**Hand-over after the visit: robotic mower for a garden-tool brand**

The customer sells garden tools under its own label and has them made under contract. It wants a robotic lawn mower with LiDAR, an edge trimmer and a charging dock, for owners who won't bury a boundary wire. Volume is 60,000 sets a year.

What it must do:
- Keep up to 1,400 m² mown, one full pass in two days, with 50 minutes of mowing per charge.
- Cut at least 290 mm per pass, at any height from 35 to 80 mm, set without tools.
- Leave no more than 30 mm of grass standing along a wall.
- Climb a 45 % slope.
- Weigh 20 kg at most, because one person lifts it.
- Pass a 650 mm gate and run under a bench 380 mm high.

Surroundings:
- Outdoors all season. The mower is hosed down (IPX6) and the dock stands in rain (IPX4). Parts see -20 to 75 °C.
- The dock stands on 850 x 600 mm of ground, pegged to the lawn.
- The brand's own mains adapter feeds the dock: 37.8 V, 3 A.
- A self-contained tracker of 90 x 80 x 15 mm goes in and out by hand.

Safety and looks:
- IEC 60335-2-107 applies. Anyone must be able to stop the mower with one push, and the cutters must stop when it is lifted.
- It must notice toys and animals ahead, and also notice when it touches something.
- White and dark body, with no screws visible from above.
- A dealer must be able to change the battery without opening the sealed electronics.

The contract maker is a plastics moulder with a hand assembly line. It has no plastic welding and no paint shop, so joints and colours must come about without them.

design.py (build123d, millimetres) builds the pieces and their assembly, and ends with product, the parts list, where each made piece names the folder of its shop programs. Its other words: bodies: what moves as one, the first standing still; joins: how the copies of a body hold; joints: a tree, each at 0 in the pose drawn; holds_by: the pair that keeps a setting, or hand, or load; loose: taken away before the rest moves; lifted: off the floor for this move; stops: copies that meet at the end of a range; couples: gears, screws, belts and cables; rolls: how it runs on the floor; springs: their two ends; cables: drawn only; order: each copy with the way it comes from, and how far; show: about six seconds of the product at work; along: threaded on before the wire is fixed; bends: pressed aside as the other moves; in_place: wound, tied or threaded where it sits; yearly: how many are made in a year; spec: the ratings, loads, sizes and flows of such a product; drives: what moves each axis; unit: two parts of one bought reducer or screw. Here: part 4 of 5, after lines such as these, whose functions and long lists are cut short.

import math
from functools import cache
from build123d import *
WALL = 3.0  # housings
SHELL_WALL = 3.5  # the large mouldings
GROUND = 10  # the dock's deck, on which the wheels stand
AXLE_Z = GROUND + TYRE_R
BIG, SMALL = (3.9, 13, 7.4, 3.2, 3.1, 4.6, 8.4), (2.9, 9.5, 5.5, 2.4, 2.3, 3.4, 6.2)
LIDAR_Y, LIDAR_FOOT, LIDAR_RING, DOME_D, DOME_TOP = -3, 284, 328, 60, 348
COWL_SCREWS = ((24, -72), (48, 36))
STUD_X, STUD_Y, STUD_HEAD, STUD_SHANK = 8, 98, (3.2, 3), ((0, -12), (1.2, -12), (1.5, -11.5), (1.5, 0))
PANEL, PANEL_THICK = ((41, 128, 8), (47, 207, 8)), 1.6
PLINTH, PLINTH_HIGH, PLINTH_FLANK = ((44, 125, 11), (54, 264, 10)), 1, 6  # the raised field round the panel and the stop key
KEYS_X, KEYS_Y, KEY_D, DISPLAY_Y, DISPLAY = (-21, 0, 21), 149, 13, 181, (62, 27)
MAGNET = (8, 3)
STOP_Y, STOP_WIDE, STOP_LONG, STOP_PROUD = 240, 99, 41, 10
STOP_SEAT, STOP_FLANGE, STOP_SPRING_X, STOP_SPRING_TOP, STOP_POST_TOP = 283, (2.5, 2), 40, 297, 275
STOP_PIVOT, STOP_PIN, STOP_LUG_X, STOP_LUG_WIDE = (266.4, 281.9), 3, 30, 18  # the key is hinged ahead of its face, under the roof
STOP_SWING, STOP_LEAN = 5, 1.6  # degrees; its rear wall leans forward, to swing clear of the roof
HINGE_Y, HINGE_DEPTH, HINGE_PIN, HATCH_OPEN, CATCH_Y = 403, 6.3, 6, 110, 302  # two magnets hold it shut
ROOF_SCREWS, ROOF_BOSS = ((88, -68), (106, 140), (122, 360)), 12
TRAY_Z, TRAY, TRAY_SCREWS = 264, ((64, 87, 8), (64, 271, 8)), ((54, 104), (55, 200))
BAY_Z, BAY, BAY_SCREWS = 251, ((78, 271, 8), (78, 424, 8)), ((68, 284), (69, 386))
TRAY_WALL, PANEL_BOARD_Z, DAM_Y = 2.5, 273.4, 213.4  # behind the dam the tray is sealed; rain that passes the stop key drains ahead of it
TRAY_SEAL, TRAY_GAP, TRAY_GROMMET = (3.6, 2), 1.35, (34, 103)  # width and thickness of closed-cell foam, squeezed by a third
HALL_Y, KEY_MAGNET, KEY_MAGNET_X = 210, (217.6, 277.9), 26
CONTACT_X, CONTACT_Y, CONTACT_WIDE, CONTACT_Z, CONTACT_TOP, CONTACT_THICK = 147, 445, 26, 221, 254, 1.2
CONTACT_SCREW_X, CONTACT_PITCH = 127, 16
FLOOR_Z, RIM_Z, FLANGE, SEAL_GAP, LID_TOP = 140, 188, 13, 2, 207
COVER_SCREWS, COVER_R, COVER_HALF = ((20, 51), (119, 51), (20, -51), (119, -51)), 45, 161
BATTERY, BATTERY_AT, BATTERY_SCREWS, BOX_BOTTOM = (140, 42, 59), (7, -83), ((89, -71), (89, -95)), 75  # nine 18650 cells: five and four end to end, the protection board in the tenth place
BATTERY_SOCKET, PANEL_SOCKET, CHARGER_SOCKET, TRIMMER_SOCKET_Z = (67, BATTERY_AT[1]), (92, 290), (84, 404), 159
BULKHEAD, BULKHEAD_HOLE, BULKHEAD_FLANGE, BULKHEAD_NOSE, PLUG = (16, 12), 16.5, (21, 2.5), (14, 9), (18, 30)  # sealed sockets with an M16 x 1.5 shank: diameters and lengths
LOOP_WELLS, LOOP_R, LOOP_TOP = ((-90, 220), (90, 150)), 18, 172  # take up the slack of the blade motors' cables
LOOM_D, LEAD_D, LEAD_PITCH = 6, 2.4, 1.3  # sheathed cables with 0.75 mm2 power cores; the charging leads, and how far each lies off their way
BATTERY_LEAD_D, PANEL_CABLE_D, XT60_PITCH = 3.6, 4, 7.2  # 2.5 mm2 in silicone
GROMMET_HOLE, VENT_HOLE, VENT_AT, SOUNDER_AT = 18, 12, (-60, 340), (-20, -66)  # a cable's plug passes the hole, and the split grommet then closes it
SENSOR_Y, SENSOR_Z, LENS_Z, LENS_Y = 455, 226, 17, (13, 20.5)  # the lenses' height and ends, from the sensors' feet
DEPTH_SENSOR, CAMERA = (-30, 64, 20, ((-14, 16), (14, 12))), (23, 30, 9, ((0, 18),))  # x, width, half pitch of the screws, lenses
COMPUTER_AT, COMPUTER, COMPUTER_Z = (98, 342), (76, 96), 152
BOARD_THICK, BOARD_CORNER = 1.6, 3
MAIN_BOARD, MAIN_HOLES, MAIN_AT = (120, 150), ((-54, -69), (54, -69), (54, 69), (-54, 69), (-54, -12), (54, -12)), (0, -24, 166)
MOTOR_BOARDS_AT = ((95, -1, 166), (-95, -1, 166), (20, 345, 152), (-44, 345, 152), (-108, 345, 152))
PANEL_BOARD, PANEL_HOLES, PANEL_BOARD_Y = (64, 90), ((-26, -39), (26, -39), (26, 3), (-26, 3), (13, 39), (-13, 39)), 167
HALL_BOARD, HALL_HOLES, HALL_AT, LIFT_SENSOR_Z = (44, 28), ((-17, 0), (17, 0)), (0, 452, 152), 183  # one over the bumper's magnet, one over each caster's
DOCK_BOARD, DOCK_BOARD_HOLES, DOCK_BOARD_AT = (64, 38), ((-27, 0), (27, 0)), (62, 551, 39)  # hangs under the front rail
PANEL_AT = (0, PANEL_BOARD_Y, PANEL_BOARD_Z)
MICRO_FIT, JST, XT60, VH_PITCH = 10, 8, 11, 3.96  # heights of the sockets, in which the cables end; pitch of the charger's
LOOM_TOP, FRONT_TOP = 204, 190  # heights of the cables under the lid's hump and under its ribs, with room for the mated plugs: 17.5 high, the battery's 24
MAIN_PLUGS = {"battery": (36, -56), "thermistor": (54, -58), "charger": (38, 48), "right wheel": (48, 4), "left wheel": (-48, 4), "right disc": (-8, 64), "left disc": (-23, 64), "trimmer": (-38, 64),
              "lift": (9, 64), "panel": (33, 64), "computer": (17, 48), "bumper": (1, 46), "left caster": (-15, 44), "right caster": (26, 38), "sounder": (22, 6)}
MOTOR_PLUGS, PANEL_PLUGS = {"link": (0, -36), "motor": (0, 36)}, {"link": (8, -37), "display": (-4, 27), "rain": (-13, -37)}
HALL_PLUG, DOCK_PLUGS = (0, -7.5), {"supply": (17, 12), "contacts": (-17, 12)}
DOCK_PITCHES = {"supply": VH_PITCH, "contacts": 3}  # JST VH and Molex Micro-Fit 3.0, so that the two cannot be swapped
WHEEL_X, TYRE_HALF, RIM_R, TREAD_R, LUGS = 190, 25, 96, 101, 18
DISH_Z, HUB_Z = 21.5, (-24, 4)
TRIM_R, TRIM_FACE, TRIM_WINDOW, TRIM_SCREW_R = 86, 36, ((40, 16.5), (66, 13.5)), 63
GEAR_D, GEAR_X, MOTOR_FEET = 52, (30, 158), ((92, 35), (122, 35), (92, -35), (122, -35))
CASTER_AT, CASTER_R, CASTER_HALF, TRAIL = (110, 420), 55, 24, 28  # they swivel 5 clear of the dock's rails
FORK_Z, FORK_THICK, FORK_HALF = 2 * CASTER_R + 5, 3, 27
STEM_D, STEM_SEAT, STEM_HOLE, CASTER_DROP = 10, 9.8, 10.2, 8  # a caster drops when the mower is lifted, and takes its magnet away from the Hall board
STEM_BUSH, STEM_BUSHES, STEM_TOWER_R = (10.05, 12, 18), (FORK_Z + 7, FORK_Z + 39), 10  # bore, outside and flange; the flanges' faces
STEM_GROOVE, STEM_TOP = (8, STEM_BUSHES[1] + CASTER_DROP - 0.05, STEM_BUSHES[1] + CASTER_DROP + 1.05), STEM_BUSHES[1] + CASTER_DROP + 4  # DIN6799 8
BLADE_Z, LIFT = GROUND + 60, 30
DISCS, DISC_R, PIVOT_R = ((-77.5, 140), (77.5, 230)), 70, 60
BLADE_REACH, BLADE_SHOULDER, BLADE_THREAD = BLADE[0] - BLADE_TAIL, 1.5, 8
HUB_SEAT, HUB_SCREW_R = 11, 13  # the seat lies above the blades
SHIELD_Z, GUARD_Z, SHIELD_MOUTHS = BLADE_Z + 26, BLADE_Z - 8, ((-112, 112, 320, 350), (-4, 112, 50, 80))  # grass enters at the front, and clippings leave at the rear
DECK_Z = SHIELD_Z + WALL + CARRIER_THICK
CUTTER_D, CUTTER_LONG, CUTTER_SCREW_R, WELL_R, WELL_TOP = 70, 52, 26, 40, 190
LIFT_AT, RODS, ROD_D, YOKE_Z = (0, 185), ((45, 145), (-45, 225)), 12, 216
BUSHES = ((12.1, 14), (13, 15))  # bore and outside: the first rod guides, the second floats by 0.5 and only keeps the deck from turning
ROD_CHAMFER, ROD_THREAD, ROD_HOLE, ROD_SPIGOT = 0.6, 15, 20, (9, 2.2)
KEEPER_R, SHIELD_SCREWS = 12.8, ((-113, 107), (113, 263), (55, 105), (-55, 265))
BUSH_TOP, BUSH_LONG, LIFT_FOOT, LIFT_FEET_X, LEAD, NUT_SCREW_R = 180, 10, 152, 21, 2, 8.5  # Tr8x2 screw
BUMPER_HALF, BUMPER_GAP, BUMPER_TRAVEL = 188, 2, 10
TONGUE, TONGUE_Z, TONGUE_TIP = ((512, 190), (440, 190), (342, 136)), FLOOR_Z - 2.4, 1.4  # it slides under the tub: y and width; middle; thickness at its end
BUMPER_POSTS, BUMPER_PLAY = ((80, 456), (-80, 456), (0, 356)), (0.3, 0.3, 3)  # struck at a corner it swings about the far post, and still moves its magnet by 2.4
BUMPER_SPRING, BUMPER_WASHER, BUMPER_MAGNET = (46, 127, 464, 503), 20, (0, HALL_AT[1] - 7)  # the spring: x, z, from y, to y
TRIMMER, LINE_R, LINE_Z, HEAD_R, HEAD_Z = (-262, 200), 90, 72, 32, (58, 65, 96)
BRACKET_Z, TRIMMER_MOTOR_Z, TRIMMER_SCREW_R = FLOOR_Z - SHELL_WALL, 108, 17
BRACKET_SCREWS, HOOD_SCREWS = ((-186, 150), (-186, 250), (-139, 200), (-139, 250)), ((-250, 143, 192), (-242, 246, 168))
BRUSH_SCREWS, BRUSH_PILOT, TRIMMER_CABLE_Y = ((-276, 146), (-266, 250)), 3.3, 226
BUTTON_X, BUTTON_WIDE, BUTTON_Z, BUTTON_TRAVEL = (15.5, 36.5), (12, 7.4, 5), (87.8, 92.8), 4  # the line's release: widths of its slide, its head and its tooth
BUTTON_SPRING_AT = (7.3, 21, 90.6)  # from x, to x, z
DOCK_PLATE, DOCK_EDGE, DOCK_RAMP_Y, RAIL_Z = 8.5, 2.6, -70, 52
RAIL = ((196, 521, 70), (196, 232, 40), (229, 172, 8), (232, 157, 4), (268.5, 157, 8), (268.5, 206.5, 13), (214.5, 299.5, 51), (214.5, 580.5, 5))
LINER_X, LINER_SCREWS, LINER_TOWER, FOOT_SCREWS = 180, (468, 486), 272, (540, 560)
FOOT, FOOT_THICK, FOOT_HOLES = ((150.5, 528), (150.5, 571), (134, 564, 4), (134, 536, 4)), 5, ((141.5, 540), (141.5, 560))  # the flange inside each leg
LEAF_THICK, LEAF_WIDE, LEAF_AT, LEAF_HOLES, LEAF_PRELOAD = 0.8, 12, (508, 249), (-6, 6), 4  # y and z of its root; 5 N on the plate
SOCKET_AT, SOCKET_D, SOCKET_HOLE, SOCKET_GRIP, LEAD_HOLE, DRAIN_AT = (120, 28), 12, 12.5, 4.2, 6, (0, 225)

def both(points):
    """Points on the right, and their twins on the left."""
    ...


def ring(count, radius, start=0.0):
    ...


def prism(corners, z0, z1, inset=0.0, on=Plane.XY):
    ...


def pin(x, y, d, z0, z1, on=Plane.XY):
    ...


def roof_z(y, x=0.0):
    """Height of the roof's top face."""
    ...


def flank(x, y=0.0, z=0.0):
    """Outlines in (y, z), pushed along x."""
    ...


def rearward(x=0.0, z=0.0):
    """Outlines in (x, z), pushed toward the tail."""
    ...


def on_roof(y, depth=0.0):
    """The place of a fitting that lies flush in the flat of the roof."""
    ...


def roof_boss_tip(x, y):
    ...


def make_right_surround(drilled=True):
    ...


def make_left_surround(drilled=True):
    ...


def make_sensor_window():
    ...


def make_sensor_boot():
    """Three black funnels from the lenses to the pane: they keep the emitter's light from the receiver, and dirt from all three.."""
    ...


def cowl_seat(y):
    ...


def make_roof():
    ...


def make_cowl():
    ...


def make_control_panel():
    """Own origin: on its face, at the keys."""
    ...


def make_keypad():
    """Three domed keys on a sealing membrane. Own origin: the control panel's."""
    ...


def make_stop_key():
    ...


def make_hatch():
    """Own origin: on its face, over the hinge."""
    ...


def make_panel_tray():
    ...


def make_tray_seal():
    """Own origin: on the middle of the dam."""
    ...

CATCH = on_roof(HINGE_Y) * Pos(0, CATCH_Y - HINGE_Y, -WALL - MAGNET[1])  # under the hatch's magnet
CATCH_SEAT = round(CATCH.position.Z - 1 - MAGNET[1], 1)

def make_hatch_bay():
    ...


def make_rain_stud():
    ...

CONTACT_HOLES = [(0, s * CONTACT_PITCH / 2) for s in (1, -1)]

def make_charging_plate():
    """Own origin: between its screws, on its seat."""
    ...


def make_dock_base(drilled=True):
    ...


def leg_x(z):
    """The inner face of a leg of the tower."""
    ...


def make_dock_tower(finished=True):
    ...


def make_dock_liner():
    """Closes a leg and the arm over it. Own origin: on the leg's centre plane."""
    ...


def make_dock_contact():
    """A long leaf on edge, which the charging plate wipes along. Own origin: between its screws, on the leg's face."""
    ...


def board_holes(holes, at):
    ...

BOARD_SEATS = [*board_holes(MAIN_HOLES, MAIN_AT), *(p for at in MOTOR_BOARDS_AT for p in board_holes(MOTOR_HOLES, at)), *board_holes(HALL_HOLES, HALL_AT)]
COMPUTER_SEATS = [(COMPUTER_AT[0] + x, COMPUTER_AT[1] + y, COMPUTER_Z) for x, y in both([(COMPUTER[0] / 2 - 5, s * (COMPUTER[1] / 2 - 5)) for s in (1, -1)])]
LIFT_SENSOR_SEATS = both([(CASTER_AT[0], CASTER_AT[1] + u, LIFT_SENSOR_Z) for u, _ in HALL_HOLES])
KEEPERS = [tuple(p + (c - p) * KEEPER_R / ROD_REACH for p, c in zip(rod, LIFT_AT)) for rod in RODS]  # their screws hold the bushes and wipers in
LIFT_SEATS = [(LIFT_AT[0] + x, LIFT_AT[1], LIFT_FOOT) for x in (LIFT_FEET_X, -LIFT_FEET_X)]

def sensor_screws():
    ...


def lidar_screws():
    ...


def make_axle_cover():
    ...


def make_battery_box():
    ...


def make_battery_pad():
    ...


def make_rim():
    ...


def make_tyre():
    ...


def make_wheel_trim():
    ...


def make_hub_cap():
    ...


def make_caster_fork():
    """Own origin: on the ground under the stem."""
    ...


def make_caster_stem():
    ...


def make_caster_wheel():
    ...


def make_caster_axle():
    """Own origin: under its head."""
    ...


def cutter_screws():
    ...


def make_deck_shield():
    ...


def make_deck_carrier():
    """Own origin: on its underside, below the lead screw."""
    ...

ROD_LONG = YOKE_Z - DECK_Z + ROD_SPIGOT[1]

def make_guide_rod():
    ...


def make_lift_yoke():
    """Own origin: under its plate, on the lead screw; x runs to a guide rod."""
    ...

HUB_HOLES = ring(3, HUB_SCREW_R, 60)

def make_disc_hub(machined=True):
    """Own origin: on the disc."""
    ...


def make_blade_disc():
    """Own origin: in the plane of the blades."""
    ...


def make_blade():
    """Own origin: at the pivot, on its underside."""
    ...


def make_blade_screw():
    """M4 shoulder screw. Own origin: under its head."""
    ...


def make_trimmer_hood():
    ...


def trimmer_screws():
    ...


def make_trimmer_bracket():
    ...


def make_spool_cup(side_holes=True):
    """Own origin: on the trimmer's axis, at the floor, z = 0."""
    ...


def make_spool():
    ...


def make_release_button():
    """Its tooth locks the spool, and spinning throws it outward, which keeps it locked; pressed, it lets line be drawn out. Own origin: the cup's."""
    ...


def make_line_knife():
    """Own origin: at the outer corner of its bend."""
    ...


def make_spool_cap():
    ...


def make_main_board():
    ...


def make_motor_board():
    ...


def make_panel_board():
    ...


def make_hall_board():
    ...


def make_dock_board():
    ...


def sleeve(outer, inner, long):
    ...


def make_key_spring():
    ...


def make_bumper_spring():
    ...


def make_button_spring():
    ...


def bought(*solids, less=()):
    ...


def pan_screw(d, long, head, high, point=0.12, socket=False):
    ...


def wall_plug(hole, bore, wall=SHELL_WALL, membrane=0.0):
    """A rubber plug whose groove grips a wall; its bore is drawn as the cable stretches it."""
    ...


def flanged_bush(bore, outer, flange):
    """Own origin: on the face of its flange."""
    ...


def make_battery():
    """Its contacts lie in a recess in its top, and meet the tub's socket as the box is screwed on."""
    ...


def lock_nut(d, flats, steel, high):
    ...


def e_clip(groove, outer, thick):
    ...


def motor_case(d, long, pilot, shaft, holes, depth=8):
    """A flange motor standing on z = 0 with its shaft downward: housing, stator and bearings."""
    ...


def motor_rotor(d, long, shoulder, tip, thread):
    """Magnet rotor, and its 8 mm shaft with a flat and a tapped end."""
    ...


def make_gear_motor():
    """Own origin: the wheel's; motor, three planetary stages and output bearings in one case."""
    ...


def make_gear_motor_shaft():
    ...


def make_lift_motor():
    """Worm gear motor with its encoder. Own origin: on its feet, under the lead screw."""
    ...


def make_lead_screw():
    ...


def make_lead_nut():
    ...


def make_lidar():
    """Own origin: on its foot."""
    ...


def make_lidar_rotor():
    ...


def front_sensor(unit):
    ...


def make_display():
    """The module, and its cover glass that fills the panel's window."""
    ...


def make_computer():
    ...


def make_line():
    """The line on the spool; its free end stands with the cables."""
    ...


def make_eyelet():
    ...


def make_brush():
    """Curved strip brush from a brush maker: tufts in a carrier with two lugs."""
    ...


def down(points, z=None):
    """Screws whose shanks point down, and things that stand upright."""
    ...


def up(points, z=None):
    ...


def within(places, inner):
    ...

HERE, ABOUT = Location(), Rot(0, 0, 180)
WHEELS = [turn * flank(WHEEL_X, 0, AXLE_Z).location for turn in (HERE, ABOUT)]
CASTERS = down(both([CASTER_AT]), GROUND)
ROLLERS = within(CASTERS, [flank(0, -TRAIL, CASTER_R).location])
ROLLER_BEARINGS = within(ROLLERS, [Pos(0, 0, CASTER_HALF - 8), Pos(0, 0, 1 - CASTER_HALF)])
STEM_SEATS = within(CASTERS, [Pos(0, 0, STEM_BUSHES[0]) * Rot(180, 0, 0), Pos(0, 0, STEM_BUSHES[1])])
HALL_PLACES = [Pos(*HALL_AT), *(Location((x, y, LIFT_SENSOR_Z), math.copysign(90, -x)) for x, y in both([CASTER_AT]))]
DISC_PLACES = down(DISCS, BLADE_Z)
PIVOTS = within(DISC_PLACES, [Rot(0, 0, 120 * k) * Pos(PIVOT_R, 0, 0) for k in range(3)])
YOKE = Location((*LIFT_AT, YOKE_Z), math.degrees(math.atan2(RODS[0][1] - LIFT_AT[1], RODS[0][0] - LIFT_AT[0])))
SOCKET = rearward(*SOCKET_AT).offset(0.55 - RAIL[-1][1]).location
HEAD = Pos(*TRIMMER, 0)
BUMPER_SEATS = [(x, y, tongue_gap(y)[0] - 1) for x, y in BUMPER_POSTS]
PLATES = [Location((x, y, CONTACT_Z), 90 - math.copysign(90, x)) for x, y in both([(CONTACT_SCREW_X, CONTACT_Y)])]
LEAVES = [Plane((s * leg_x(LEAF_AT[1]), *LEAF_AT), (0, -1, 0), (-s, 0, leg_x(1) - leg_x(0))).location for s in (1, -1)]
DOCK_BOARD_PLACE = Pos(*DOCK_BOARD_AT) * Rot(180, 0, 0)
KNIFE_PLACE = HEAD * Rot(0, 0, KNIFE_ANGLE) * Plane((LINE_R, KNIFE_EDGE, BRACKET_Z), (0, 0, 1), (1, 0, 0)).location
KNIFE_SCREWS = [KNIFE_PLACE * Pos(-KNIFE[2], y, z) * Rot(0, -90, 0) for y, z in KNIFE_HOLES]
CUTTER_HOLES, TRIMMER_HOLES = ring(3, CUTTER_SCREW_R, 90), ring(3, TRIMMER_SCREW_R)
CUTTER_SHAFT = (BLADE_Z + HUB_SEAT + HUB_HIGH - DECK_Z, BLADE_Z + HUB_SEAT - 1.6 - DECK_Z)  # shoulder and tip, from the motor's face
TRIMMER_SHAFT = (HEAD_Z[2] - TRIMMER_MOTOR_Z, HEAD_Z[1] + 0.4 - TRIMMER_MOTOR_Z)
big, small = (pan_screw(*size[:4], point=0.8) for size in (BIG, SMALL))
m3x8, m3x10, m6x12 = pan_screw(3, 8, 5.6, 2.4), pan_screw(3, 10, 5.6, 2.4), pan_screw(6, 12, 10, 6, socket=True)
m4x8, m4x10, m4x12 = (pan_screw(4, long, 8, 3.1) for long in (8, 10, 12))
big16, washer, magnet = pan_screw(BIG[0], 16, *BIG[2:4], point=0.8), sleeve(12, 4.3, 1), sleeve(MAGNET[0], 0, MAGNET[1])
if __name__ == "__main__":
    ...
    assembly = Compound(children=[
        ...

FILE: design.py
        Pos(*BUMPER_MAGNET, TONGUE_Z - MAGNET[1] / 2) * magnet,  # Bumper magnet-1
        *within([Pos(x, BUMPER_SPRING[2], BUMPER_SPRING[1]) * Rot(-90, 0, 0) for x in (BUMPER_SPRING[0], -BUMPER_SPRING[0])], [make_bumper_spring()]),  # Bumper spring
        *within(down(BUMPER_SEATS), [sleeve(BUMPER_WASHER, 4.3, 1)]),  # Bumper washer
        *within(up(BUMPER_SEATS), [big]),  # Bumper screw
        HERE * make_right_surround(),  # Right surround-1
        HERE * make_left_surround(),  # Left surround-1
        HERE * make_sensor_window(),  # Sensor window-1
        HERE * make_sensor_boot(),  # Sensor boot-1
        HERE * make_roof(),  # Roof-1
        *within(up([(x, y, roof_boss_tip(x, y) - WALL) for x, y in both(ROOF_SCREWS)]), [big]),  # Roof screw
        HERE * make_cowl(),  # Cowl-1
        *within(up([(x, y, cowl_seat(y) - 5.5) for x, y in both(COWL_SCREWS)]), [pan_screw(SMALL[0], 13, *SMALL[2:4], point=0.8)]),  # Cowl screw
        *within(down(both([(STUD_X, STUD_Y)]), roof_z(STUD_Y) - 1), [make_rain_stud()]),  # Rain stud
        on_roof(KEYS_Y, -PLINTH_HIGH) * make_control_panel(),  # Control panel-1
        on_roof(KEYS_Y, -PLINTH_HIGH) * make_keypad(),  # Keypad-1
        on_roof(DISPLAY_Y, PANEL_THICK - PLINTH_HIGH) * make_display(),  # Display-1
        HERE * make_stop_key(),  # Stop key-1
        *[rearward(x, KEY_MAGNET[1]).offset(-KEY_MAGNET[0] - MAGNET[1] / 2).location * magnet for x in (KEY_MAGNET_X, -KEY_MAGNET_X)],  # Key magnet
        *within(down(both([(STOP_SPRING_X, STOP_Y)]), TRAY_Z + TRAY_WALL), [make_key_spring()]),  # Key spring
        HERE * make_panel_tray(),  # Panel tray-1
        on_roof(DAM_Y + 0.35, WALL + TRAY_SEAL[1]) * make_tray_seal(),  # Tray seal-1
        Pos(*TRAY_GROMMET, TRAY_Z + TRAY_WALL) * wall_plug(GROMMET_HOLE, PANEL_CABLE_D, TRAY_WALL),  # Tray grommet-1
        Pos(*PANEL_AT) * make_panel_board(),  # Panel board-1
        *within(down(board_holes(PANEL_HOLES, (0, PANEL_BOARD_Y, PANEL_BOARD_Z + BOARD_THICK))), [small]),  # Panel board screw
        on_roof(HINGE_Y) * make_hatch(),  # Hatch-1
        HERE * make_hatch_bay(),  # Hatch bay-1
        *within([CATCH, Pos(0, CATCH.position.Y, CATCH_SEAT)], [magnet]),  # Hatch magnet
        *within(up(both(TRAY_SCREWS), TRAY_Z) + up(both(BAY_SCREWS), BAY_Z), [big]),  # Tray screw
        *within(PLATES, [make_charging_plate()]),  # Charging plate
        *within(within(PLATES, down(CONTACT_HOLES, CONTACT_THICK)), [small]),  # Plate screw
        Pos(0, LIDAR_Y, LIDAR_FOOT) * make_lidar(),  # LiDAR-1
        Pos(0, LIDAR_Y, LIDAR_FOOT) * make_lidar_rotor(),  # LiDAR rotor-1
        Pos(DEPTH_SENSOR[0], SENSOR_Y, SENSOR_Z) * front_sensor(DEPTH_SENSOR),  # Depth sensor-1
        Pos(CAMERA[0], SENSOR_Y, SENSOR_Z) * front_sensor(CAMERA),  # Camera-1
        *within(up(lidar_screws(), LIDAR_FOOT - WALL) + up(sensor_screws(), SENSOR_Z - WALL), [m3x8]),  # Sensor screw
        Pos(*MAIN_AT) * make_main_board(),  # Main board-1
        *within(down(MOTOR_BOARDS_AT), [make_motor_board()]),  # Motor board
        *within(HALL_PLACES, [make_hall_board()]),  # Hall board
        *within(down([(x, y, z + BOARD_THICK) for x, y, z in BOARD_SEATS + LIFT_SENSOR_SEATS]), [small]),  # Board screw
        Pos(*COMPUTER_AT, COMPUTER_Z) * make_computer(),  # Computer-1
        *within(down(COMPUTER_SEATS, COMPUTER_Z + 2), [small]),  # Computer screw
        HERE * make_battery_box(),  # Battery box-1
        Pos(*BATTERY_AT, BOX_BOTTOM + TRAY_WALL) * make_battery(),  # Battery-1
        Pos(*BATTERY_AT, BOX_BOTTOM + TRAY_WALL + BATTERY[2]) * make_battery_pad(),  # Battery pad-1
        *within(up(both(BATTERY_SCREWS), FLOOR_Z - WALL), [big]),  # Battery screw
        *within(WHEELS, [make_gear_motor()]),  # Wheel motor
        *within(WHEELS, [make_gear_motor_shaft()]),  # Wheel shaft
        *within(up(both(MOTOR_FEET), AXLE_Z - 4), [big16]),  # Wheel motor screw
        HERE * make_axle_cover(),  # Axle cover-1
        *within(up(both(COVER_SCREWS), FLOOR_Z - WALL), [big]),  # Axle cover screw
        *within(WHEELS, [make_rim()]),  # Rim
        *within(WHEELS, [make_tyre()]),  # Tyre
        *within(WHEELS, [make_wheel_trim()]),  # Wheel trim
        *within(within(WHEELS, up(ring(3, TRIM_SCREW_R, 30), DISH_Z - SHELL_WALL)), [big]),  # Trim screw
        *within(WHEELS, [Pos(0, 0, HUB_Z[1]) * sleeve(16, 8.4, 1.6)]),  # Wheel washer
        *within(WHEELS, [Pos(0, 0, HUB_Z[1] + 1.6) * lock_nut(8, 13, 6.8, 9.2)]),  # Wheel nut
        *within(WHEELS, [make_hub_cap()]),  # Hub cap
        *within(CASTERS, [make_caster_fork()]),  # Caster fork
        *within(CASTERS, [make_caster_stem()]),  # Caster stem
        *within(STEM_SEATS, [flanged_bush(*STEM_BUSH)]),  # Stem bush
        *within(CASTERS, [Pos(0, 0, STEM_BUSHES[1] + CASTER_DROP) * e_clip(8, 16, 1)]),  # Stem clip

        *within(CASTERS, [Pos(0, 0, STEM_TOP) * magnet]),  # Stem magnet
        *within(CASTERS, [Pos(0, 0, STEM_BUSHES[1]) * bought(pin(0, 0, 2 * STEM_TOWER_R + 2.6, -9, 17.5), less=[pin(0, 0, 2 * STEM_TOWER_R - 0.9, -9, -1), pin(0, 0, STEM_BUSH[2] + 0.4, -1, 16)])]),  # Stem cap
        *within(ROLLERS, [make_caster_wheel()]),  # Caster wheel
        *within(ROLLER_BEARINGS, [sleeve(22, 12.6, 7)]),  # Caster bearing 2RS
        *within(ROLLER_BEARINGS, [sleeve(12.5, 8, 7)]),  # Caster bearing inner ring
        *within(within(ROLLERS, [Pos(0, 0, CASTER_HALF - 0.9), Pos(0, 0, 0.3 - FORK_HALF)]), [sleeve(12, 8.2, 3.6)]),  # Caster spacer
        *within(ROLLERS, [Pos(0, 0, FORK_HALF + FORK_THICK) * make_caster_axle()]),  # Caster axle
        *within(ROLLERS, [Pos(0, 0, -FORK_HALF - FORK_THICK - 1.25) * e_clip(7, 14, 0.9)]),  # Axle clip
        HERE * make_deck_shield(),  # Deck shield-1
        Pos(*LIFT_AT, SHIELD_Z + WALL) * make_deck_carrier(),  # Deck carrier-1
        *within(up(SHIELD_SCREWS, SHIELD_Z), [m4x12]),  # Shield screw
        *within(down(SHIELD_SCREWS, DECK_Z), [lock_nut(4, 7, 3.2, 5)]),  # Shield nut
        *within(down(RODS, DECK_Z - ROD_SPIGOT[1]), [make_guide_rod()]),  # Guide rod
        *within(up(RODS, SHIELD_Z + WALL), [sleeve(12, 6.4, 1.6)]),  # Rod washer
        *within(up(RODS, SHIELD_Z + WALL - 1.6) + down(RODS, YOKE_Z + SHELL_WALL), [m6x12]),  # Rod screw, thread lock
        Pos(*RODS[0], BUSH_TOP) * flanged_bush(*BUSHES[0], 20),  # Guide bush-1
        Pos(*RODS[1], BUSH_TOP) * flanged_bush(*BUSHES[1], 20),  # Float bush-1
        Pos(*RODS[0], FLOOR_Z + 3) * sleeve(*BUSHES[0][::-1], BUSH_LONG),  # Lower bush-1
        Pos(*RODS[1], FLOOR_Z + 3) * sleeve(*BUSHES[1][::-1], BUSH_LONG),  # Lower float bush-1
        *within(down(RODS, FLOOR_Z), [sleeve(18.3, ROD_D - 0.3, 3)]),  # Rod wiper
        *within(down(KEEPERS, FLOOR_Z - 1), [washer]),  # Keeper washer
        *within(down(KEEPERS, BUSH_TOP) + up(KEEPERS, FLOOR_Z - 1), [big]),  # Keeper screw
        YOKE * make_lift_yoke(),  # Lift yoke-1
        Pos(*LIFT_AT, LIFT_FOOT) * make_lift_motor(),  # Lift motor-1
        Pos(*LIFT_AT, LIFT_FOOT) * make_lead_screw(),  # Lead screw-1
        YOKE * Pos(0, 0, SHELL_WALL) * make_lead_nut(),  # Lead nut-1
        *within(down(LIFT_SEATS, LIFT_FOOT + 2.5) + within([YOKE], down(both([(NUT_SCREW_R, 0)]), SHELL_WALL + 3)), [small]),  # Lift screw
        *within(down(DISCS, DECK_Z), [motor_case(CUTTER_D, CUTTER_LONG, 24, 12, CUTTER_HOLES, 9)]),  # Blade motor
        *within(down(DISCS, DECK_Z), [motor_rotor(CUTTER_D, CUTTER_LONG, *CUTTER_SHAFT, 4)]),  # Blade rotor
        *within(up(cutter_screws(), SHIELD_Z + WALL), [m4x10]),  # Blade motor screw, thread lock
        *within(down(DISCS, BLADE_Z + HUB_SEAT), [make_disc_hub()]),  # Disc hub
        *within(down(DISCS, BLADE_Z + HUB_SEAT - 3), [washer]),  # Hub washer
        *within(up(DISCS, BLADE_Z + HUB_SEAT - 3), [m4x10]),  # Hub screw, thread lock
        *within(DISC_PLACES, [make_blade_disc()]),  # Blade disc
        *within(within(DISC_PLACES, up(HUB_HOLES, HUB_SEAT - WALL)), [m4x8]),  # Disc screw, thread lock
        *within(PIVOTS, [Pos(0, 0, BLADE_SHOULDER) * Rot(180, 0, 0) * bought(pin(0, 0, 5, -8, 0), less=[pin(0, 0, 4, -8, 0)])]),  # Disc insert
        *within(PIVOTS, [make_blade()]),  # Blade
        *within(PIVOTS, [Rot(180, 0, 0) * make_blade_screw()]),  # Blade screw, thread lock
        HERE * make_trimmer_bracket(),  # Trimmer bracket-1
        HERE * make_trimmer_hood(),  # Trimmer hood-1
        HERE * make_brush(),  # Brush-1
        *within(up(BRACKET_SCREWS, BRACKET_Z) + up([(x, y, z - WALL) for x, y, z in HOOD_SCREWS]) + up(BRUSH_SCREWS, BRACKET_Z - WALL), [big]),  # Trimmer screw
        HEAD * Pos(0, 0, TRIMMER_MOTOR_Z) * motor_case(48, 62, 17.8, 12, TRIMMER_HOLES),  # Trimmer motor-1
        HEAD * Pos(0, 0, TRIMMER_MOTOR_Z) * motor_rotor(48, 62, *TRIMMER_SHAFT, 4),  # Trimmer rotor-1
        *within(up(trimmer_screws(), TRIMMER_MOTOR_Z - SHELL_WALL), [m4x10]),  # Trimmer motor screw, thread lock
        HEAD * make_spool_cup(),  # Spool cup-1
        HEAD * Plane((2.6 - HEAD_R, 0, LINE_Z), z_dir=(-1, 0, 0)).location * make_eyelet(),  # Eyelet-1
        HEAD * make_release_button(),  # Release button-1
        HEAD * flank(BUTTON_SPRING_AT[0], 0, BUTTON_SPRING_AT[2]).location * make_button_spring(),  # Button spring-1
        KNIFE_PLACE * make_line_knife(),  # Line knife-1
        *within(KNIFE_SCREWS, [pan_screw(SMALL[0], 6.5, *SMALL[2:4], point=0.8)]),  # Knife screw
        HEAD * make_spool(),  # Spool-1
        HEAD * make_line(),  # Trimmer line-1
        HEAD * make_spool_cap(),  # Spool cap-1
        up([TRIMMER], HEAD_Z[1] - WALL)[0] * m4x10,  # Spool screw, thread lock-1
        HERE * make_dock_base(),  # Dock base-1
        SOCKET * bought(pin(0, 0, SOCKET_D, 0, 16), pin(0, 0, 17, -2, 0), less=[pin(0, 0, 8, -2, 6)]),  # Dock socket-1
        SOCKET * Pos(0, 0, SOCKET_GRIP) * bought(prism(ring(6, 10.39), 0, 6), less=[pin(0, 0, SOCKET_D, 0, 6)]),  # Socket nut-1
        HERE * make_dock_tower(),  # Dock tower-1
        *within(down(both([(LINER_X, 0)]), 0), [make_dock_liner()]),  # Dock liner
        *within(up(both([(LINER_X, y) for y in LINER_SCREWS]), LINER_TOWER - WALL) + up(both([(LINER_X, y) for y in FOOT_SCREWS]), RAIL_Z - SHELL_WALL), [big]),  # Dock screw
        *within(down(both(FOOT_HOLES), RAIL_Z + FOOT_THICK), [big]),  # Tower screw
        *within(LEAVES, [make_dock_contact()]),  # Dock contact
        *within(within(LEAVES, down([(u, 0) for u in LEAF_HOLES], LEAF_THICK)), [m3x10]),  # Dock contact screw
        *within(within(LEAVES, up([(u, 0) for u in LEAF_HOLES], -WALL - 0.03)), [lock_nut(3, 5.5, 2.4, 4)]),  # Dock contact nut
        DOCK_BOARD_PLACE * make_dock_board(),  # Dock board-1
        *within([DOCK_BOARD_PLACE], [place * small for place in down(DOCK_BOARD_HOLES, BOARD_THICK)]),  # Dock board screw
    ])


# ---------------------------------------------------------------- product
def copies(name, *numbers):
    """Names of copies: the first so many, or with several numbers those from the first to the last."""
    return [f"{name}-{k}" for k in range(numbers[0] if len(numbers) > 1 else 1, numbers[-1] + 1)]


def made(name, material, finish, **more):
    return {name: {"folder": name.split(",")[0].lower().replace(" ", "_"), "material": material, "finish": finish, **more}}


def stock(what, *names, **more):
    return {name: {"bought": what, **more} for name in names}


def tapped(d, holes, z0, z1):
    return [{"male": False, "d": d, "pitch": {3: 0.5, 4: 0.7, 6: 1}[d], "from": [x, y, z0], "to": [x, y, z1]} for x, y in holes]


def put(names, way=None, travel=30):
    return {"put": [names] if isinstance(names, str) else names, **({"from": way, "travel": travel} if way else {})}


def group(name, *steps):
    return {"group": name, "steps": list(steps)}


def hinge(name, on, at, axis, **more):
    return {"name": name, "type": "hinge", "on": on, "moves": name, "at": list(at), "axis": axis, **more}


def cable(d, *corners, finish="black rubber", body="mower", on_deck=0):
    """A cable through corners that are rounded to three diameters; so many of its first points move with the deck."""
    points, r = [Vector(c) for c in corners], 3.05 * d
    through = [(points[0], points[1] - points[0])]
    for a, b, c in zip(points, points[1:], points[2:]):
        u, v = (b - a).normalized(), (c - b).normalized()
        half = math.radians(u.get_angle(v)) / 2
        leg = max(r * math.tan(half), d)
        crown = [(b + (v - u).normalized() * leg * math.tan(half / 2), u + v)] if half > 0.45 else []
        through += [(b - u * leg, u), *crown, (b + v * leg, v)]
    through.append((points[-1], points[-1] - points[-2]))
    return {"d": d, "finish": finish, "through": [["deck" if k < on_deck else body, list(p), list(way.normalized())] for k, (p, way) in enumerate(through)]}


def riser(board, place, high, to):
    """The top of a plug on a board, and the corner above it."""
    x, y = board[0] + place[0], board[1] + place[1]
    return [(x, y, board[2] + BOARD_THICK + high), (x, y, to)]


def from_main(name, high=MICRO_FIT, to=LOOM_TOP):
    return riser(MAIN_AT, MAIN_PLUGS[name], high, to)


def to_driver(k, name, over=LOOM_TOP):
    return riser(MOTOR_BOARDS_AT[k], MOTOR_PLUGS[name], MICRO_FIT, over)[::-1]


def upright(place, *heights):
    return [(place[0], place[1], z) for z in heights]


def lane(x, z, start=125):
    """The straight run beside the lift motor, under the yoke."""
    return [(x, start, z), (x, 255, z)]


def deck_loop(k):
    """From a blade motor in a slack loop over the carrier, to the corner under its well."""
    s = 1 - 2 * k
    return [*((s * x, LIFT_AT[1] + s * y, DECK_Z + 5.5) for x, y in ((-97, -16), (-122, 15), (-122, 78), (-81, 78))), *upright(LOOP_WELLS[k], DECK_Z + 5.5)]


def along(place, *heights):
    """Points on the axis of a socket."""
    return [tuple((place * Pos(0, 0, z)).position) for z in heights]


def battery_lead(s):
    (x, y), foot = BATTERY_SOCKET, FLOOR_Z + BULKHEAD[1]
    plug, over = ((u + s * XT60_PITCH / 2, v, z) for u, v, z in from_main("battery", XT60, 205.2 - 2.5 * s))
    return [*(upright((x - 4.5, y + 2.7), foot, over[2]) if s > 0 else [*upright((x - 0.5, y - 1.5), foot, 174), (51.5, y - 1.5, over[2])]), over, plug]


def charger_pigtail(s):
    lead = [*from_main("charger", MICRO_FIT, 196), (38, 92, 196), *lane(27, 175), (54, 290, 178), (54, 380, 186), *upright(CHARGER_SOCKET, 186, LID_TOP - BULKHEAD[1])]
    return [(x + s * (LEAD_PITCH if k > 1 else -VH_PITCH / 2), y, z - LEAD_PITCH * s * (0 < k < len(lead) - 1)) for k, (x, y, z) in enumerate(lead)]


def charging_lead(s):
    x, y = CHARGER_SOCKET[0] + LEAD_PITCH * s, CHARGER_SOCKET[1]
    return [(x, y, LID_TOP + PLUG_TOP), (x, y, 248), (x, 432, 248), (s * 104, 432, 240), (s * 112, CONTACT_Y, 229), (s * CONTACT_SCREW_X, CONTACT_Y, CONTACT_Z + 2.5)]


def from_hall(k):
    """Out of the side-entry plug of a Hall board."""
    return [tuple((HALL_PLACES[k] * Pos(0, -y, BOARD_THICK + 2.5)).position) for y in (HALL_BOARD[1] / 2, HALL_BOARD[1] / 2 + 16)]


def sounder_lead(s):
    x, y = SOUNDER_AT
    plug = [(u + s, v, z) for u, v, z in from_main("sounder", JST, 200)]
    return [*plug, (plug[0][0] - 14, y + 14, 211), (x + 24, y - s, 211), (x + 15, y - s, 211)]


def dock_plug(name, s):
    """The top of a plug on the dock's board, and the corner under it."""
    x, y = DOCK_PLUGS[name]
    return [tuple((DOCK_BOARD_PLACE * Pos(x + s * DOCK_PITCHES[name] / 2, y, BOARD_THICK + z)).position) for z in (17, 27 - 2 * s)]


def dock_supply(s):
    x, z = SOCKET_AT[0] - 2 * s, SOCKET_AT[1]
    plug, corner = dock_plug("supply", -s)
    return [(x, RAIL[-1][1] - 16.6, z), (x, 554, z), (x - 4, corner[1], corner[2]), corner, plug]


def dock_lead(s):
    (y, z), foot = LEAF_AT, sum(FOOT_SCREWS) / 2
    plug, corner = dock_plug("contacts", s)
    leg = [(160, foot + 12, corner[2]), *upright((LINER_X, foot), corner[2] + 4, 75), (LINER_X, 545, 215), (LINER_X, y + 6, z), (leg_x(z) + WALL + 4, y + 6, z)]
    return [plug, corner, (corner[0] + 10 * s, foot + 12, corner[2]), *((s * u, v, w) for u, v, w in leg)]


PLUG_TOP = BULKHEAD_FLANGE[1] + PLUG[1]
WHITE, DARK, BLACK, BLUE = "#f0f0f3 plastic", "#3b3b3d plastic", "#1f1f21 plastic", "#2f86e0 plastic"
UP, DOWN, RIGHT, LEFT, FRONT, BACK = [0, 0, 1], [0, 0, -1], [1, 0, 0], [-1, 0, 0], [0, 1, 0], [0, -1, 0]
SIDES = ((1, "right", RIGHT), (2, "left", LEFT))
POLES = ((1, "red rubber"), (-1, "black rubber"))
CUTTERS = ((1, "left disc"), (2, "right disc"))
GEAR_MOTOR = "brushless motor 32 V 40 W with 60:1 planetary gearbox and Hall encoder, sealed"
BLADE_MOTOR = "brushless motor 32 V 100 W 3000 rpm with Hall encoder, sealed"
TRIMMER_MOTOR = "brushless motor 32 V 90 W 8500 rpm with Hall encoder, sealed"
LIFT_UNIT = "worm gear motor 12 V 4 W with encoder, Tr8x2 lead screw and nut"
SHANK_THREAD = {"male": True, "d": BULKHEAD[0], "pitch": 1.5, "from": [0, 0, -1], "to": [0, 0, -BULKHEAD[1]]}
COUPLING = {"d": BULKHEAD_NOSE[0], "pitch": 1, "from": [0, 0, BULKHEAD_FLANGE[1]], "to": [0, 0, BULKHEAD_FLANGE[1] + BULKHEAD_NOSE[1]]}
SCANNER = "dome LiDAR scanner 360 x 59 deg, 12 V 6.5 W, with scan motor and encoder"


def caster_steps(k, out):
    bearings = [[f"Caster bearing 2RS-{n}", f"Caster bearing inner ring-{n}"] for n in (2 * k - 1, 2 * k)]
    return [group(f"roller {k}", put(f"Caster wheel-{k}"), put(bearings[0], RIGHT), put(bearings[1], LEFT), put(f"Caster spacer-{2 * k - 1}", RIGHT), put(f"Caster spacer-{2 * k}", LEFT)),
            group(f"caster {k}", put(f"Caster fork-{k}"), put(f"Caster stem-{k}", UP), put(f"@roller {k}", DOWN, 70), put(f"Caster axle-{k}", RIGHT, 70), put(f"Axle clip-{k}", BACK, 20)),
            put(f"Stem bush-{2 * k - 1}", DOWN), put(f"Stem bush-{2 * k}", UP, 60),
            put(f"@caster {k}", DOWN, 70), {"put": [f"Stem clip-{k}"], "path": [[-18, 0, 0], [0, 0, 60]]}, put(f"Stem magnet-{k}", UP), put(f"Stem cap-{k}", UP, 50)]


def wheel_steps(k, out):
    return [group(f"wheel {k}", put(f"Rim-{k}"), put(f"Tyre-{k}", out, 60), put(f"Wheel trim-{k}", out), put(copies("Trim screw", 3 * k - 2, 3 * k), [-v for v in out], 60)),
            put(f"@wheel {k}", out, 90), put(f"Wheel washer-{k}", out, 40), put(f"Wheel nut-{k}", out, 40), put(f"Hub cap-{k}", out)]


def leaf_steps(k):
    way, pair = Plane(LEAVES[k - 1]).z_dir, lambda name: copies(name, 2 * k - 1, 2 * k)
    return [put(f"Dock contact-{k}", list(way)), put(pair("Dock contact screw"), list(way)), {"put": pair("Dock contact nut"), "path": [list(way * -14), [0, 0, -220]]}]


def disc_step(k):
    three = lambda name: copies(name, 3 * k - 2, 3 * k)
    return group(f"disc {k}", put(f"Blade disc-{k}"), put(three("Disc insert"), DOWN), put(three("Blade"), DOWN), put(three("Blade screw, thread lock"), DOWN))


product = {
    "name": "Robotic lawn mower with LiDAR, edge trimmer and charging dock",
    "yearly": 60000,
    "pieces": {
        **made("Tub", "PC-ABS V0", BLACK), **made("Lid", "PC-ABS V0", BLACK), **made("Lid seal", "foam", "black foam"),
        **made("LiDAR gasket", "foam", "black foam"), **made("Sensor gasket", "foam", "black foam"), **made("Tray seal", "foam", "black foam"), **made("Sensor boot", "rubber EPDM", "black rubber"),
        **made("Shell", "ASA", WHITE), **made("Tail cover", "ASA", WHITE), **made("Roof", "ASA", WHITE), **made("Hatch", "ASA", WHITE),
        **made("Grip", "PP-GF30", BLACK), **made("Rear cover", "ASA", DARK), **made("Right skirt", "ASA", DARK), **made("Left skirt", "ASA", DARK), **made("Bumper", "ASA", DARK),
        **made("Right surround", "ASA", DARK), **made("Left surround", "ASA", DARK), **made("Sensor window", "PC", "smoked grey glass"), **made("Cowl", "ASA", DARK),
        **made("Control panel", "PC", DARK), **made("Keypad", "TPE", "#3b3b3d rubber"), **made("Stop key", "ASA", "#e3262d plastic"), **made("Panel tray", "ASA", BLACK), **made("Hatch bay", "ASA", WHITE),
        **made("Rain stud", "stainless steel 304", "stainless steel"), **made("Charging plate", "phosphor bronze", "nickel"),
        **made("Key spring", "stainless steel 304", "stainless steel"), **made("Bumper spring", "stainless steel 304", "stainless steel"), **made("Button spring", "stainless steel 304", "stainless steel"),
        **made("Main board", "FR4", "green"), **made("Motor board", "FR4", "green"), **made("Panel board", "FR4", "green"), **made("Hall board", "FR4", "green"), **made("Dock board", "FR4", "green"),
        **made("Battery box", "PC-ABS V0", BLACK), **made("Battery pad", "foam", "black foam"), **made("Axle cover", "PP", BLACK),
        **made("Rim", "PP-GF30", DARK), **made("Tyre", "TPE", "#2b2b2d rubber"), **made("Wheel trim", "ASA", "#d6d6d9 plastic"), **made("Hub cap", "PP", DARK),
        **made("Caster fork", "mild steel S235", "zinc steel"), **made("Caster stem", "cold-heading steel C10C", "zinc steel"),
        **made("Caster axle", "stainless steel 304", "stainless steel"), **made("Caster wheel", "acetal (POM)", BLACK),
        **made("Deck shield", "PP-GF30", BLACK), **made("Deck carrier", "galvanised steel DX51D", "zinc steel"),
        **made("Guide rod", "stainless steel 303", "stainless steel", threads=tapped(6, [(0, 0)], 0, ROD_THREAD) + tapped(6, [(0, 0)], ROD_LONG, ROD_LONG - ROD_THREAD)),
        **made("Lift yoke", "PA6-GF30", BLACK), **made("Disc hub", "aluminium A380", "aluminium"), **made("Blade disc", "PA6-GF30", BLACK),
        **made("Blade", "stainless steel 420", "stainless steel"), **made("Blade screw, thread lock", "stainless steel 304", "stainless steel"),
        **made("Trimmer bracket", "aluminium A380", "aluminium"), **made("Trimmer hood", "ASA", DARK),
        **made("Spool cup", "PA6-GF30", BLUE), **made("Spool", "PA6", BLACK), **made("Spool cap", "PA6-GF30", BLUE),
        **made("Release button", "PA6", BLUE), **made("Line knife", "stainless steel 420", "stainless steel"),
        **made("Dock base", "PP-GF30", DARK), **made("Dock tower", "ASA", DARK), **made("Dock liner", "ASA", BLACK), **made("Dock contact", "phosphor bronze", "nickel", flexible=True),
        **stock("TAPPING 3.9x13", "Keeper screw", "Grip screw", "Rear cover screw", "Skirt screw", "Bumper screw", "Roof screw", "Tray screw", "Battery screw",
                "Axle cover screw", "Trim screw", "Trimmer screw", "Dock screw", "Tower screw", finish="stainless steel"),
        **stock("TAPPING 3.9x16", "Lid screw", "Shell screw", "Wheel motor screw", finish="stainless steel"), **stock("ISO7045 M4x12", "Shield screw", finish="stainless steel"), **stock("ISO10511 M4", "Shield nut"),
        **stock("TAPPING 2.9x9.5", "Tail screw", "Panel board screw", "Plate screw", "Board screw", "Computer screw", "Lift screw", "Dock board screw", finish="stainless steel"),
        **stock("TAPPING 2.9x6.5", "Knife screw", finish="stainless steel"), **stock("ISO7045 M3x10", "Dock contact screw", finish="stainless steel"), **stock("ISO10511 M3", "Dock contact nut", finish="stainless steel"),
        **stock("TAPPING 2.9x13", "Cowl screw", finish="stainless steel"), **stock("ISO7045 M3x8", "Sensor screw", finish="stainless steel"),
        **stock("ISO7045 M4x8", "Disc screw, thread lock", finish="stainless steel"),
        **stock("ISO7045 M4x10", "Blade motor screw, thread lock", "Hub screw, thread lock", "Trimmer motor screw, thread lock", "Spool screw, thread lock", finish="stainless steel"),
        **stock("ISO4762 M6x12", "Rod screw, thread lock", finish="stainless steel"),
        **stock("ISO7089 M8", "Wheel washer"), **stock("ISO7089 M6", "Rod washer", finish="stainless steel"), **stock("ISO7040 M8", "Wheel nut"), **stock("DIN6799 8", "Stem clip"), **stock("DIN6799 7", "Axle clip"), **stock("INSERT M4x8", "Disc insert"),
        **stock("BEARING 608", "Caster bearing 2RS", "Caster bearing inner ring"),  # with two seals
        **stock("MAGNET 8x3", "Bumper magnet", "Key magnet", "Hatch magnet", "Stem magnet"),
        **stock("large washer ISO 7093 for M4", "Hub washer", "Keeper washer", material="stainless steel 304", finish="stainless steel"),
        **stock("fender washer 4.3 x 20 x 1", "Bumper washer", material="stainless steel 304", finish="stainless steel"),
        **stock("nylon spacer 8.2 x 12 x 3.6", "Caster spacer", material="PA6", finish="white plastic"),
        **stock("flanged plain bearing 10 x 12 x 10", "Stem bush", material="acetal (POM)", finish="#d9c98a plastic"),
        **stock("line eyelet 3 x 5 x 3.2", "Eyelet", material="stainless steel 304", finish="stainless steel"),
        **stock("keyed IP67 bulkhead socket M16, 8 A a power pin, with gasket and pigtail", "Loom socket", material="PA6", finish=BLACK, threads=[SHANK_THREAD, {"male": True, **COUPLING}]),
        **stock("keyed IP67 cable plug with coupling ring, 8 A a power pin", "Loom plug", material="PA6", finish=BLACK, threads=[{"male": False, **COUPLING}]),
        **stock("blind-mate IP67 battery socket M16, 30 A, with thermistor pins, gasket and leads", "Battery socket", material="PA6", finish=BLACK, threads=[SHANK_THREAD]),
        **stock("lock nut M16 x 1.5, 20 across flats", "Bulkhead nut", material="PA6", finish=BLACK, threads=[{"male": False, "d": BULKHEAD[0], "pitch": 1.5, "from": [0, 0, 0], "to": [0, 0, 5]}]),
        **stock("sealed 2-pole DC socket 48 V 5 A", "Dock socket", material="PA6", finish=BLACK, threads=[{"male": True, "d": SOCKET_D, "pitch": 1, "from": [0, 0, 1], "to": [0, 0, 16]}]),
        **stock("ISO4035 M12x1", "Socket nut"),
        **stock("flanged plain bearing 12 x 14 x 10", "Guide bush", material="acetal (POM)", finish="#d9c98a plastic"),
        **stock("plain bearing 12 x 14 x 10", "Lower bush", material="acetal (POM)", finish="#d9c98a plastic"),
        **stock("flanged plain bearing 13 x 15 x 10", "Float bush", material="acetal (POM)", finish="#d9c98a plastic"),
        **stock("plain bearing 13 x 15 x 10", "Lower float bush", material="acetal (POM)", finish="#d9c98a plastic"),
        **stock("wiper ring 12 x 18 x 3", "Rod wiper", material="rubber NBR", finish="black rubber"),
        **stock("split sealing grommet for an 18 mm hole and a 6 mm cable", "Grommet", material="rubber EPDM", finish="black rubber"),
        **stock("split sealing grommet for an 18 mm hole and a 4 mm cable", "Tray grommet", material="rubber EPDM", finish="black rubber"),
        **stock("push-on rubber cap for a 20 mm tube", "Stem cap", material="rubber EPDM", finish="black rubber"),
        **stock("push-in rubber vent with membrane for a 12 mm hole", "Vent plug", material="rubber EPDM", finish="black rubber"),
        **stock("waterproof piezo sounder 12 V 30 mA", "Sounder", finish=BLACK, grams=8),
        **stock("OLED display module 2.4 inch, 3.3 V", "Display", material="glass", finish="#141416 paint", grams=12),
        **stock(SCANNER, "LiDAR", material="aluminium", finish="#141416 plastic", grams=235, threads=tapped(3, [(x, y - LIDAR_Y) for x, y in lidar_screws()], 0, 7)),
        **stock(SCANNER, "LiDAR rotor", material="glass", finish="chrome", grams=30),
        **stock("time-of-flight depth sensor 90 x 70 deg, 5 V", "Depth sensor", finish=BLACK, grams=70, threads=tapped(3, both([(DEPTH_SENSOR[2], 0)]), 0, 7)),
        **stock("fisheye camera module 150 x 80 deg, 5 V", "Camera", finish=BLACK, grams=30, threads=tapped(3, both([(CAMERA[2], 0)]), 0, 7)),
        **stock("computing module 12 V 8 W with Wi-Fi, Bluetooth and heat sink", "Computer", material="aluminium", finish="aluminium", grams=210),
        **stock("lithium-ion battery pack 32.4 V 3 Ah 96 Wh, 30 A peak, with protection board and thermistor, sealed", "Battery", finish="#26456e plastic", grams=600),
        **stock(GEAR_MOTOR, "Wheel motor", material="steel", finish="steel", grams=1000),
        **stock(GEAR_MOTOR, "Wheel shaft", material="steel", finish="steel", grams=120, threads=[{"male": True, "d": 8, "pitch": 1.25, "from": [0, 0, HUB_Z[1] - 0.5], "to": [0, 0, HUB_Z[1] + 13]}]),
        **stock(BLADE_MOTOR, "Blade motor", material="aluminium", finish="aluminium", grams=520, threads=tapped(4, CUTTER_HOLES, 0, 9)),
        **stock(BLADE_MOTOR, "Blade rotor", material="steel", finish="steel", grams=230, threads=tapped(4, [(0, 0)], CUTTER_SHAFT[1], CUTTER_SHAFT[1] + 11)),
        **stock(TRIMMER_MOTOR, "Trimmer motor", material="aluminium", finish="aluminium", grams=290, threads=tapped(4, TRIMMER_HOLES, 0, 8)),
        **stock(TRIMMER_MOTOR, "Trimmer rotor", material="steel", finish="steel", grams=160, threads=tapped(4, [(0, 0)], TRIMMER_SHAFT[1], TRIMMER_SHAFT[1] + 11)),
        **stock(LIFT_UNIT, "Lift motor", material="steel", finish="steel", grams=160), **stock(LIFT_UNIT, "Lead screw", material="steel", finish="steel", grams=50),
        **stock(LIFT_UNIT, "Lead nut", material="brass", finish="brass", grams=12),
        **stock("nylon trimmer line 1.6 mm, wound", "Trimmer line", material="PA6", finish=BLUE, grams=18),
        **stock("curved nylon strip brush", "Brush", material="PA6", finish=BLACK, grams=70),
    },
    "bodies": {
        "mower": ["Tub-1"],
        **{f"{side} wheel": [f"{n}-{k}" for n in ("Wheel shaft", "Rim", "Tyre", "Wheel trim", "Wheel washer", "Wheel nut", "Hub cap")] + copies("Trim screw", 3 * k - 2, 3 * k) for k, side, _ in SIDES},
        **{f"{side} caster": [f"{n}-{k}" for n in ("Caster fork", "Caster stem", "Stem magnet", "Stem clip", "Caster axle", "Axle clip")]
           + [c for n in ("Caster bearing inner ring", "Caster spacer") for c in copies(n, 2 * k - 1, 2 * k)] for k, side, _ in SIDES},
        **{f"{side} caster wheel": [f"Caster wheel-{k}", *copies("Caster bearing 2RS", 2 * k - 1, 2 * k)] for k, side, _ in SIDES},
        "deck": ["Deck shield-1", "Deck carrier-1", *copies("Shield screw", 4), *copies("Shield nut", 4), "Lift yoke-1", "Lead nut-1", *copies("Lift screw", 3, 4), *copies("Guide rod", 2), *copies("Rod washer", 2), *copies("Rod screw, thread lock", 4), *copies("Blade motor", 2), *copies("Blade motor screw, thread lock", 6)],
        "lead screw": ["Lead screw-1"],
        **{name: [f"{n}-{k}" for n in ("Blade rotor", "Disc hub", "Hub washer", "Hub screw, thread lock", "Blade disc")]
           + [c for n in ("Disc screw, thread lock", "Disc insert", "Blade screw, thread lock") for c in copies(n, 3 * k - 2, 3 * k)] for k, name in CUTTERS},
        **{f"blade {k}": [f"Blade-{k}"] for k in range(1, 7)},
        "trimmer": ["Trimmer rotor-1", "Spool cup-1", "Eyelet-1", "Button spring-1", "Spool cap-1", "Spool screw, thread lock-1"], "spool": ["Spool-1", "Trimmer line-1"], "release": ["Release button-1"],
        "scan": ["LiDAR rotor-1"], "stop key": ["Stop key-1", *copies("Key magnet", 2)], "hatch": ["Hatch-1", "Hatch magnet-1"], "bumper": ["Bumper-1", "Bumper magnet-1"],
        "dock": ["Dock base-1", "Dock socket-1", "Socket nut-1", "Dock tower-1", *copies("Dock liner", 2), *copies("Dock screw", 8), *copies("Tower screw", 4), *copies("Dock contact", 2), *copies("Dock contact screw", 4),
                 *copies("Dock contact nut", 4), "Dock board-1", *copies("Dock board screw", 2)],
    },

    "joins": [
        *([c, "Tub-1", "press"] for c in (*copies("Grommet", 4), *copies("Stem bush", 4), "Guide bush-1", "Float bush-1", "Lower bush-1", "Lower float bush-1", *copies("Rod wiper", 2), *copies("Stem cap", 2))),
        ["Vent plug-1", "Lid-1", "press"], ["Lid seal-1", "Tub-1", "glue"], ["Sounder-1", "Lid-1", "glue"], *([c, "Roof-1", "press"] for c in copies("Rain stud", 2)),
        ["Control panel-1", "Roof-1", "glue"], ["Display-1", "Control panel-1", "glue"], ["Keypad-1", "Control panel-1", "glue"],
        ["Tray seal-1", "Roof-1", "glue"], ["Tray grommet-1", "Panel tray-1", "press"], ["Sensor boot-1", "Depth sensor-1", "press"], ["Sensor window-1", "Shell-1", "glue"], ["Eyelet-1", "Spool cup-1", "press"],
        *([c, "Stop key-1", "glue"] for c in copies("Key magnet", 2)), ["Bumper magnet-1", "Bumper-1", "glue"], ["Hatch magnet-1", "Hatch-1", "glue"], ["Hatch magnet-2", "Hatch bay-1", "glue"],
        ["Battery pad-1", "Battery-1", "glue"], ["Trimmer line-1", "Spool-1", "linked"],
        *(join for k in (1, 2) for join in ([f"Tyre-{k}", f"Rim-{k}", "press"], [f"Hub cap-{k}", f"Rim-{k}", "snap"], [f"Caster stem-{k}", f"Caster fork-{k}", "weld"], [f"Stem magnet-{k}", f"Caster stem-{k}", "glue"])),
        *([f"Caster bearing 2RS-{k}", f"Caster wheel-{(k + 1) // 2}", "press"] for k in range(1, 5)),
        *([f"Disc insert-{k}", f"Blade disc-{(k + 2) // 3}", "press"] for k in range(1, 7)),  # knurled, and pressed in hot
    ],
    "joints": [
        {"name": "dock", "type": "slide", "on": "mower", "moves": "dock", "at": [0, 0, GROUND], "axis": FRONT, "range": [0, 1300], "loose": True},
        *(hinge(f"{side} wheel", "mower", (out[0] * WHEEL_X, 0, AXLE_Z), LEFT) for _, side, out in SIDES),
        *({"name": f"{side} caster", "type": "turn-slide", "on": "mower", "moves": f"{side} caster", "at": [out[0] * CASTER_AT[0], CASTER_AT[1], GROUND + STEM_BUSHES[0]], "axis": UP,
           "range": {"slide": [-CASTER_DROP, 0]}, "lifted": True, "holds_by": "load"} for _, side, out in SIDES),
        *(hinge(f"{side} caster wheel", f"{side} caster", (out[0] * CASTER_AT[0], CASTER_AT[1] - TRAIL, GROUND + CASTER_R), LEFT) for _, side, out in SIDES),
        {"name": "deck lift", "type": "slide", "on": "mower", "moves": "deck", "at": [*LIFT_AT, BUSH_TOP], "axis": UP, "range": [-LIFT, LIFT]},
        hinge("lead screw", "mower", (*LIFT_AT, LIFT_FOOT + 20), UP),
        *(hinge(name, "deck", (*DISCS[k - 1], SHIELD_Z + 6), UP) for k, name in CUTTERS),
        *(hinge(f"blade {k + 1}", CUTTERS[k // 3][1], place.position, UP, slack=True) for k, place in enumerate(PIVOTS)),
        hinge("trimmer", "mower", (*TRIMMER, TRIMMER_MOTOR_Z), UP), hinge("scan", "mower", (0, LIDAR_Y, LIDAR_FOOT + 20), UP),
        {"name": "release", "type": "slide", "on": "trimmer", "moves": "release", "at": [TRIMMER[0] + BUTTON_SPRING_AT[1], TRIMMER[1], BUTTON_SPRING_AT[2]], "axis": LEFT, "range": [0, BUTTON_TRAVEL]},
        hinge("spool", "trimmer", (*TRIMMER, LINE_Z), UP, after={"release": BUTTON_TRAVEL}, holds_by=["Release button-1", "Spool-1"]),
        hinge("stop key", "mower", (0, *STOP_PIVOT), RIGHT, range=[0, STOP_SWING]),
        hinge("hatch", "mower", on_roof(HINGE_Y, HINGE_DEPTH).position, LEFT, range=[0, HATCH_OPEN], holds_by="hand"),  # opens off the dock; magnets hold it shut, its weight open
        {"name": "bumper", "type": "slide", "on": "mower", "moves": "bumper", "at": [0, BUMPER_POSTS[0][1], FLOOR_Z - 2], "axis": BACK, "range": [0, BUMPER_TRAVEL]},
    ],
    "stops": [
        {"joint": "deck lift", "at": -LIFT, "between": ["Lift yoke-1", "Guide bush-1"]}, {"joint": "deck lift", "at": LIFT, "between": ["Deck shield-1", "Tub-1"]},
        {"joint": "stop key", "at": 0, "between": ["Stop key-1", "Roof-1"]}, {"joint": "stop key", "at": STOP_SWING, "between": ["Stop key-1", "Panel tray-1"]},
        {"joint": "hatch", "at": 0, "between": ["Hatch-1", "Hatch bay-1"]}, {"joint": "hatch", "at": HATCH_OPEN, "between": ["Hatch-1", "Roof-1"]},
        {"joint": "bumper", "at": 0, "between": ["Bumper-1", "Tub-1"]}, {"joint": "bumper", "at": BUMPER_TRAVEL, "between": ["Bumper-1", "Tub-1"]},
        *({"joint": "release", "at": at, "between": ["Release button-1", "Spool cup-1"]} for at in (0, BUTTON_TRAVEL)),
        *({"joint": f"{side} caster.slide", "at": at, "between": [f"{name}-{k}", f"Stem bush-{2 * k - lower}"]} for k, side, _ in SIDES for at, name, lower in ((0, "Caster stem", 1), (-CASTER_DROP, "Stem clip", 0))),
    ],
    "couples": [{"follows": "lead screw", "drive": "deck lift", "ratio": -360 / LEAD, "between": ["Lead screw-1", "Lead nut-1"], "unit": True}],
    "drives": [
        *({"joint": f"{side} wheel", "by": [f"Wheel motor-{k}", f"Wheel shaft-{k}"], "rated": 5, "peak": 12, "speed": 363} for k, side, _ in SIDES),
        {"joint": "deck lift", "by": ["Lift motor-1", "Lead screw-1"], "rated": 70, "peak": 200, "speed": 5},
        *({"joint": name, "by": [f"Blade motor-{k}", f"Blade rotor-{k}"], "rated": 0.32, "peak": 0.7, "speed": 18000} for k, name in CUTTERS),
        {"joint": "trimmer", "by": ["Trimmer motor-1", "Trimmer rotor-1"], "rated": 0.1, "peak": 0.25, "speed": 51000},
        {"joint": "scan", "by": ["LiDAR-1", "LiDAR rotor-1"], "rated": 0.002, "peak": 0.005, "speed": 3600},
    ],
    "rolls": {"along": FRONT, "wheels": [*([f"{side} wheel", f"Tyre-{k}"] for k, side, _ in SIDES), *([f"{side} caster wheel", f"Caster wheel-{k}"] for k, side, _ in SIDES)]},
    "springs": [
        *({"copy": f"Key spring-{k}", "from": ["mower", [out[0] * STOP_SPRING_X, STOP_Y, TRAY_Z + TRAY_WALL]], "to": ["stop key", [out[0] * STOP_SPRING_X, STOP_Y, STOP_SPRING_TOP]]} for k, _, out in SIDES),
        *({"copy": f"Bumper spring-{k}", "from": ["mower", [out[0] * BUMPER_SPRING[0], BUMPER_SPRING[2], BUMPER_SPRING[1]]],
           "to": ["bumper", [out[0] * BUMPER_SPRING[0], BUMPER_SPRING[3], BUMPER_SPRING[1]]]} for k, _, out in SIDES),
        {"copy": "Button spring-1", **{end: [body, [TRIMMER[0] + x, TRIMMER[1], BUTTON_SPRING_AT[2]]] for end, body, x in zip(("from", "to"), ("trimmer", "release"), BUTTON_SPRING_AT)}},
    ],
    "bends": [[f"Dock contact-{k}", f"Charging plate-{k}"] for k in (1, 2)],
    # Rails: battery 32.4 V, 15 A at the drives' ratings (18 A when flat, 27 A peak) through 2.5 mm2 leads, an XT60 plug, a 25 A fuse and a shunt;
    # charger 37.8 V, 3 A from the dock's contacts through the charge switch and a diode; drive rail 32.4 V, 14 A behind the stop switch, a 7 A fuse for each motor board;
    # logic rail 32.4 V, 1 A behind the power latch and a 2 A fuse; from it 12 V, 1.9 A (computer, LiDAR, and the lift behind its own stop switch) and 3.3 V, 0.1 A from the main board; 5 V for the two cameras from the computer.
    # The middle key switches the mower on, and the controller holds the latch or lets it go; off, only microamperes are drawn. On the dock the logic runs from the charger.
    # Wheel, blade and trimmer motors (7 A peak) with their Hall encoders: one motor board each, eight-core cable; each board has a six-core link with the drive rail, the logic rail and CAN.
    # The logic rail stays on in a stop, so the bridges short the windings: that brakes the discs and holds the wheels. There are no other brakes and no fan: the worm holds the deck.
    # Lift motor and encoder: bridge on the main board, six cores. Stop key (two channels; any open core opens the stop switches), keys, display and rain studs: panel board, nine cores.
    # Sounder: transistor on the main board, two leads. Bumper, and each caster's drop when the mower is lifted: one Hall board each, three cores. Tilt: inertial sensor on the main board.
    # LiDAR, depth sensor and camera: computer, one shielded cable each.
    # Dock: socket, board (fuse, and a switch that closes only on a mower), contacts. Its mains adapter is left out
    # Battery, trimmer, panel and charging plates plug into sealed sockets outside the tub; the other motors' plugs pass their grommets' holes.
    "cables": [
        *(cable(BATTERY_LEAD_D, *battery_lead(s), finish=colour) for s, colour in POLES),
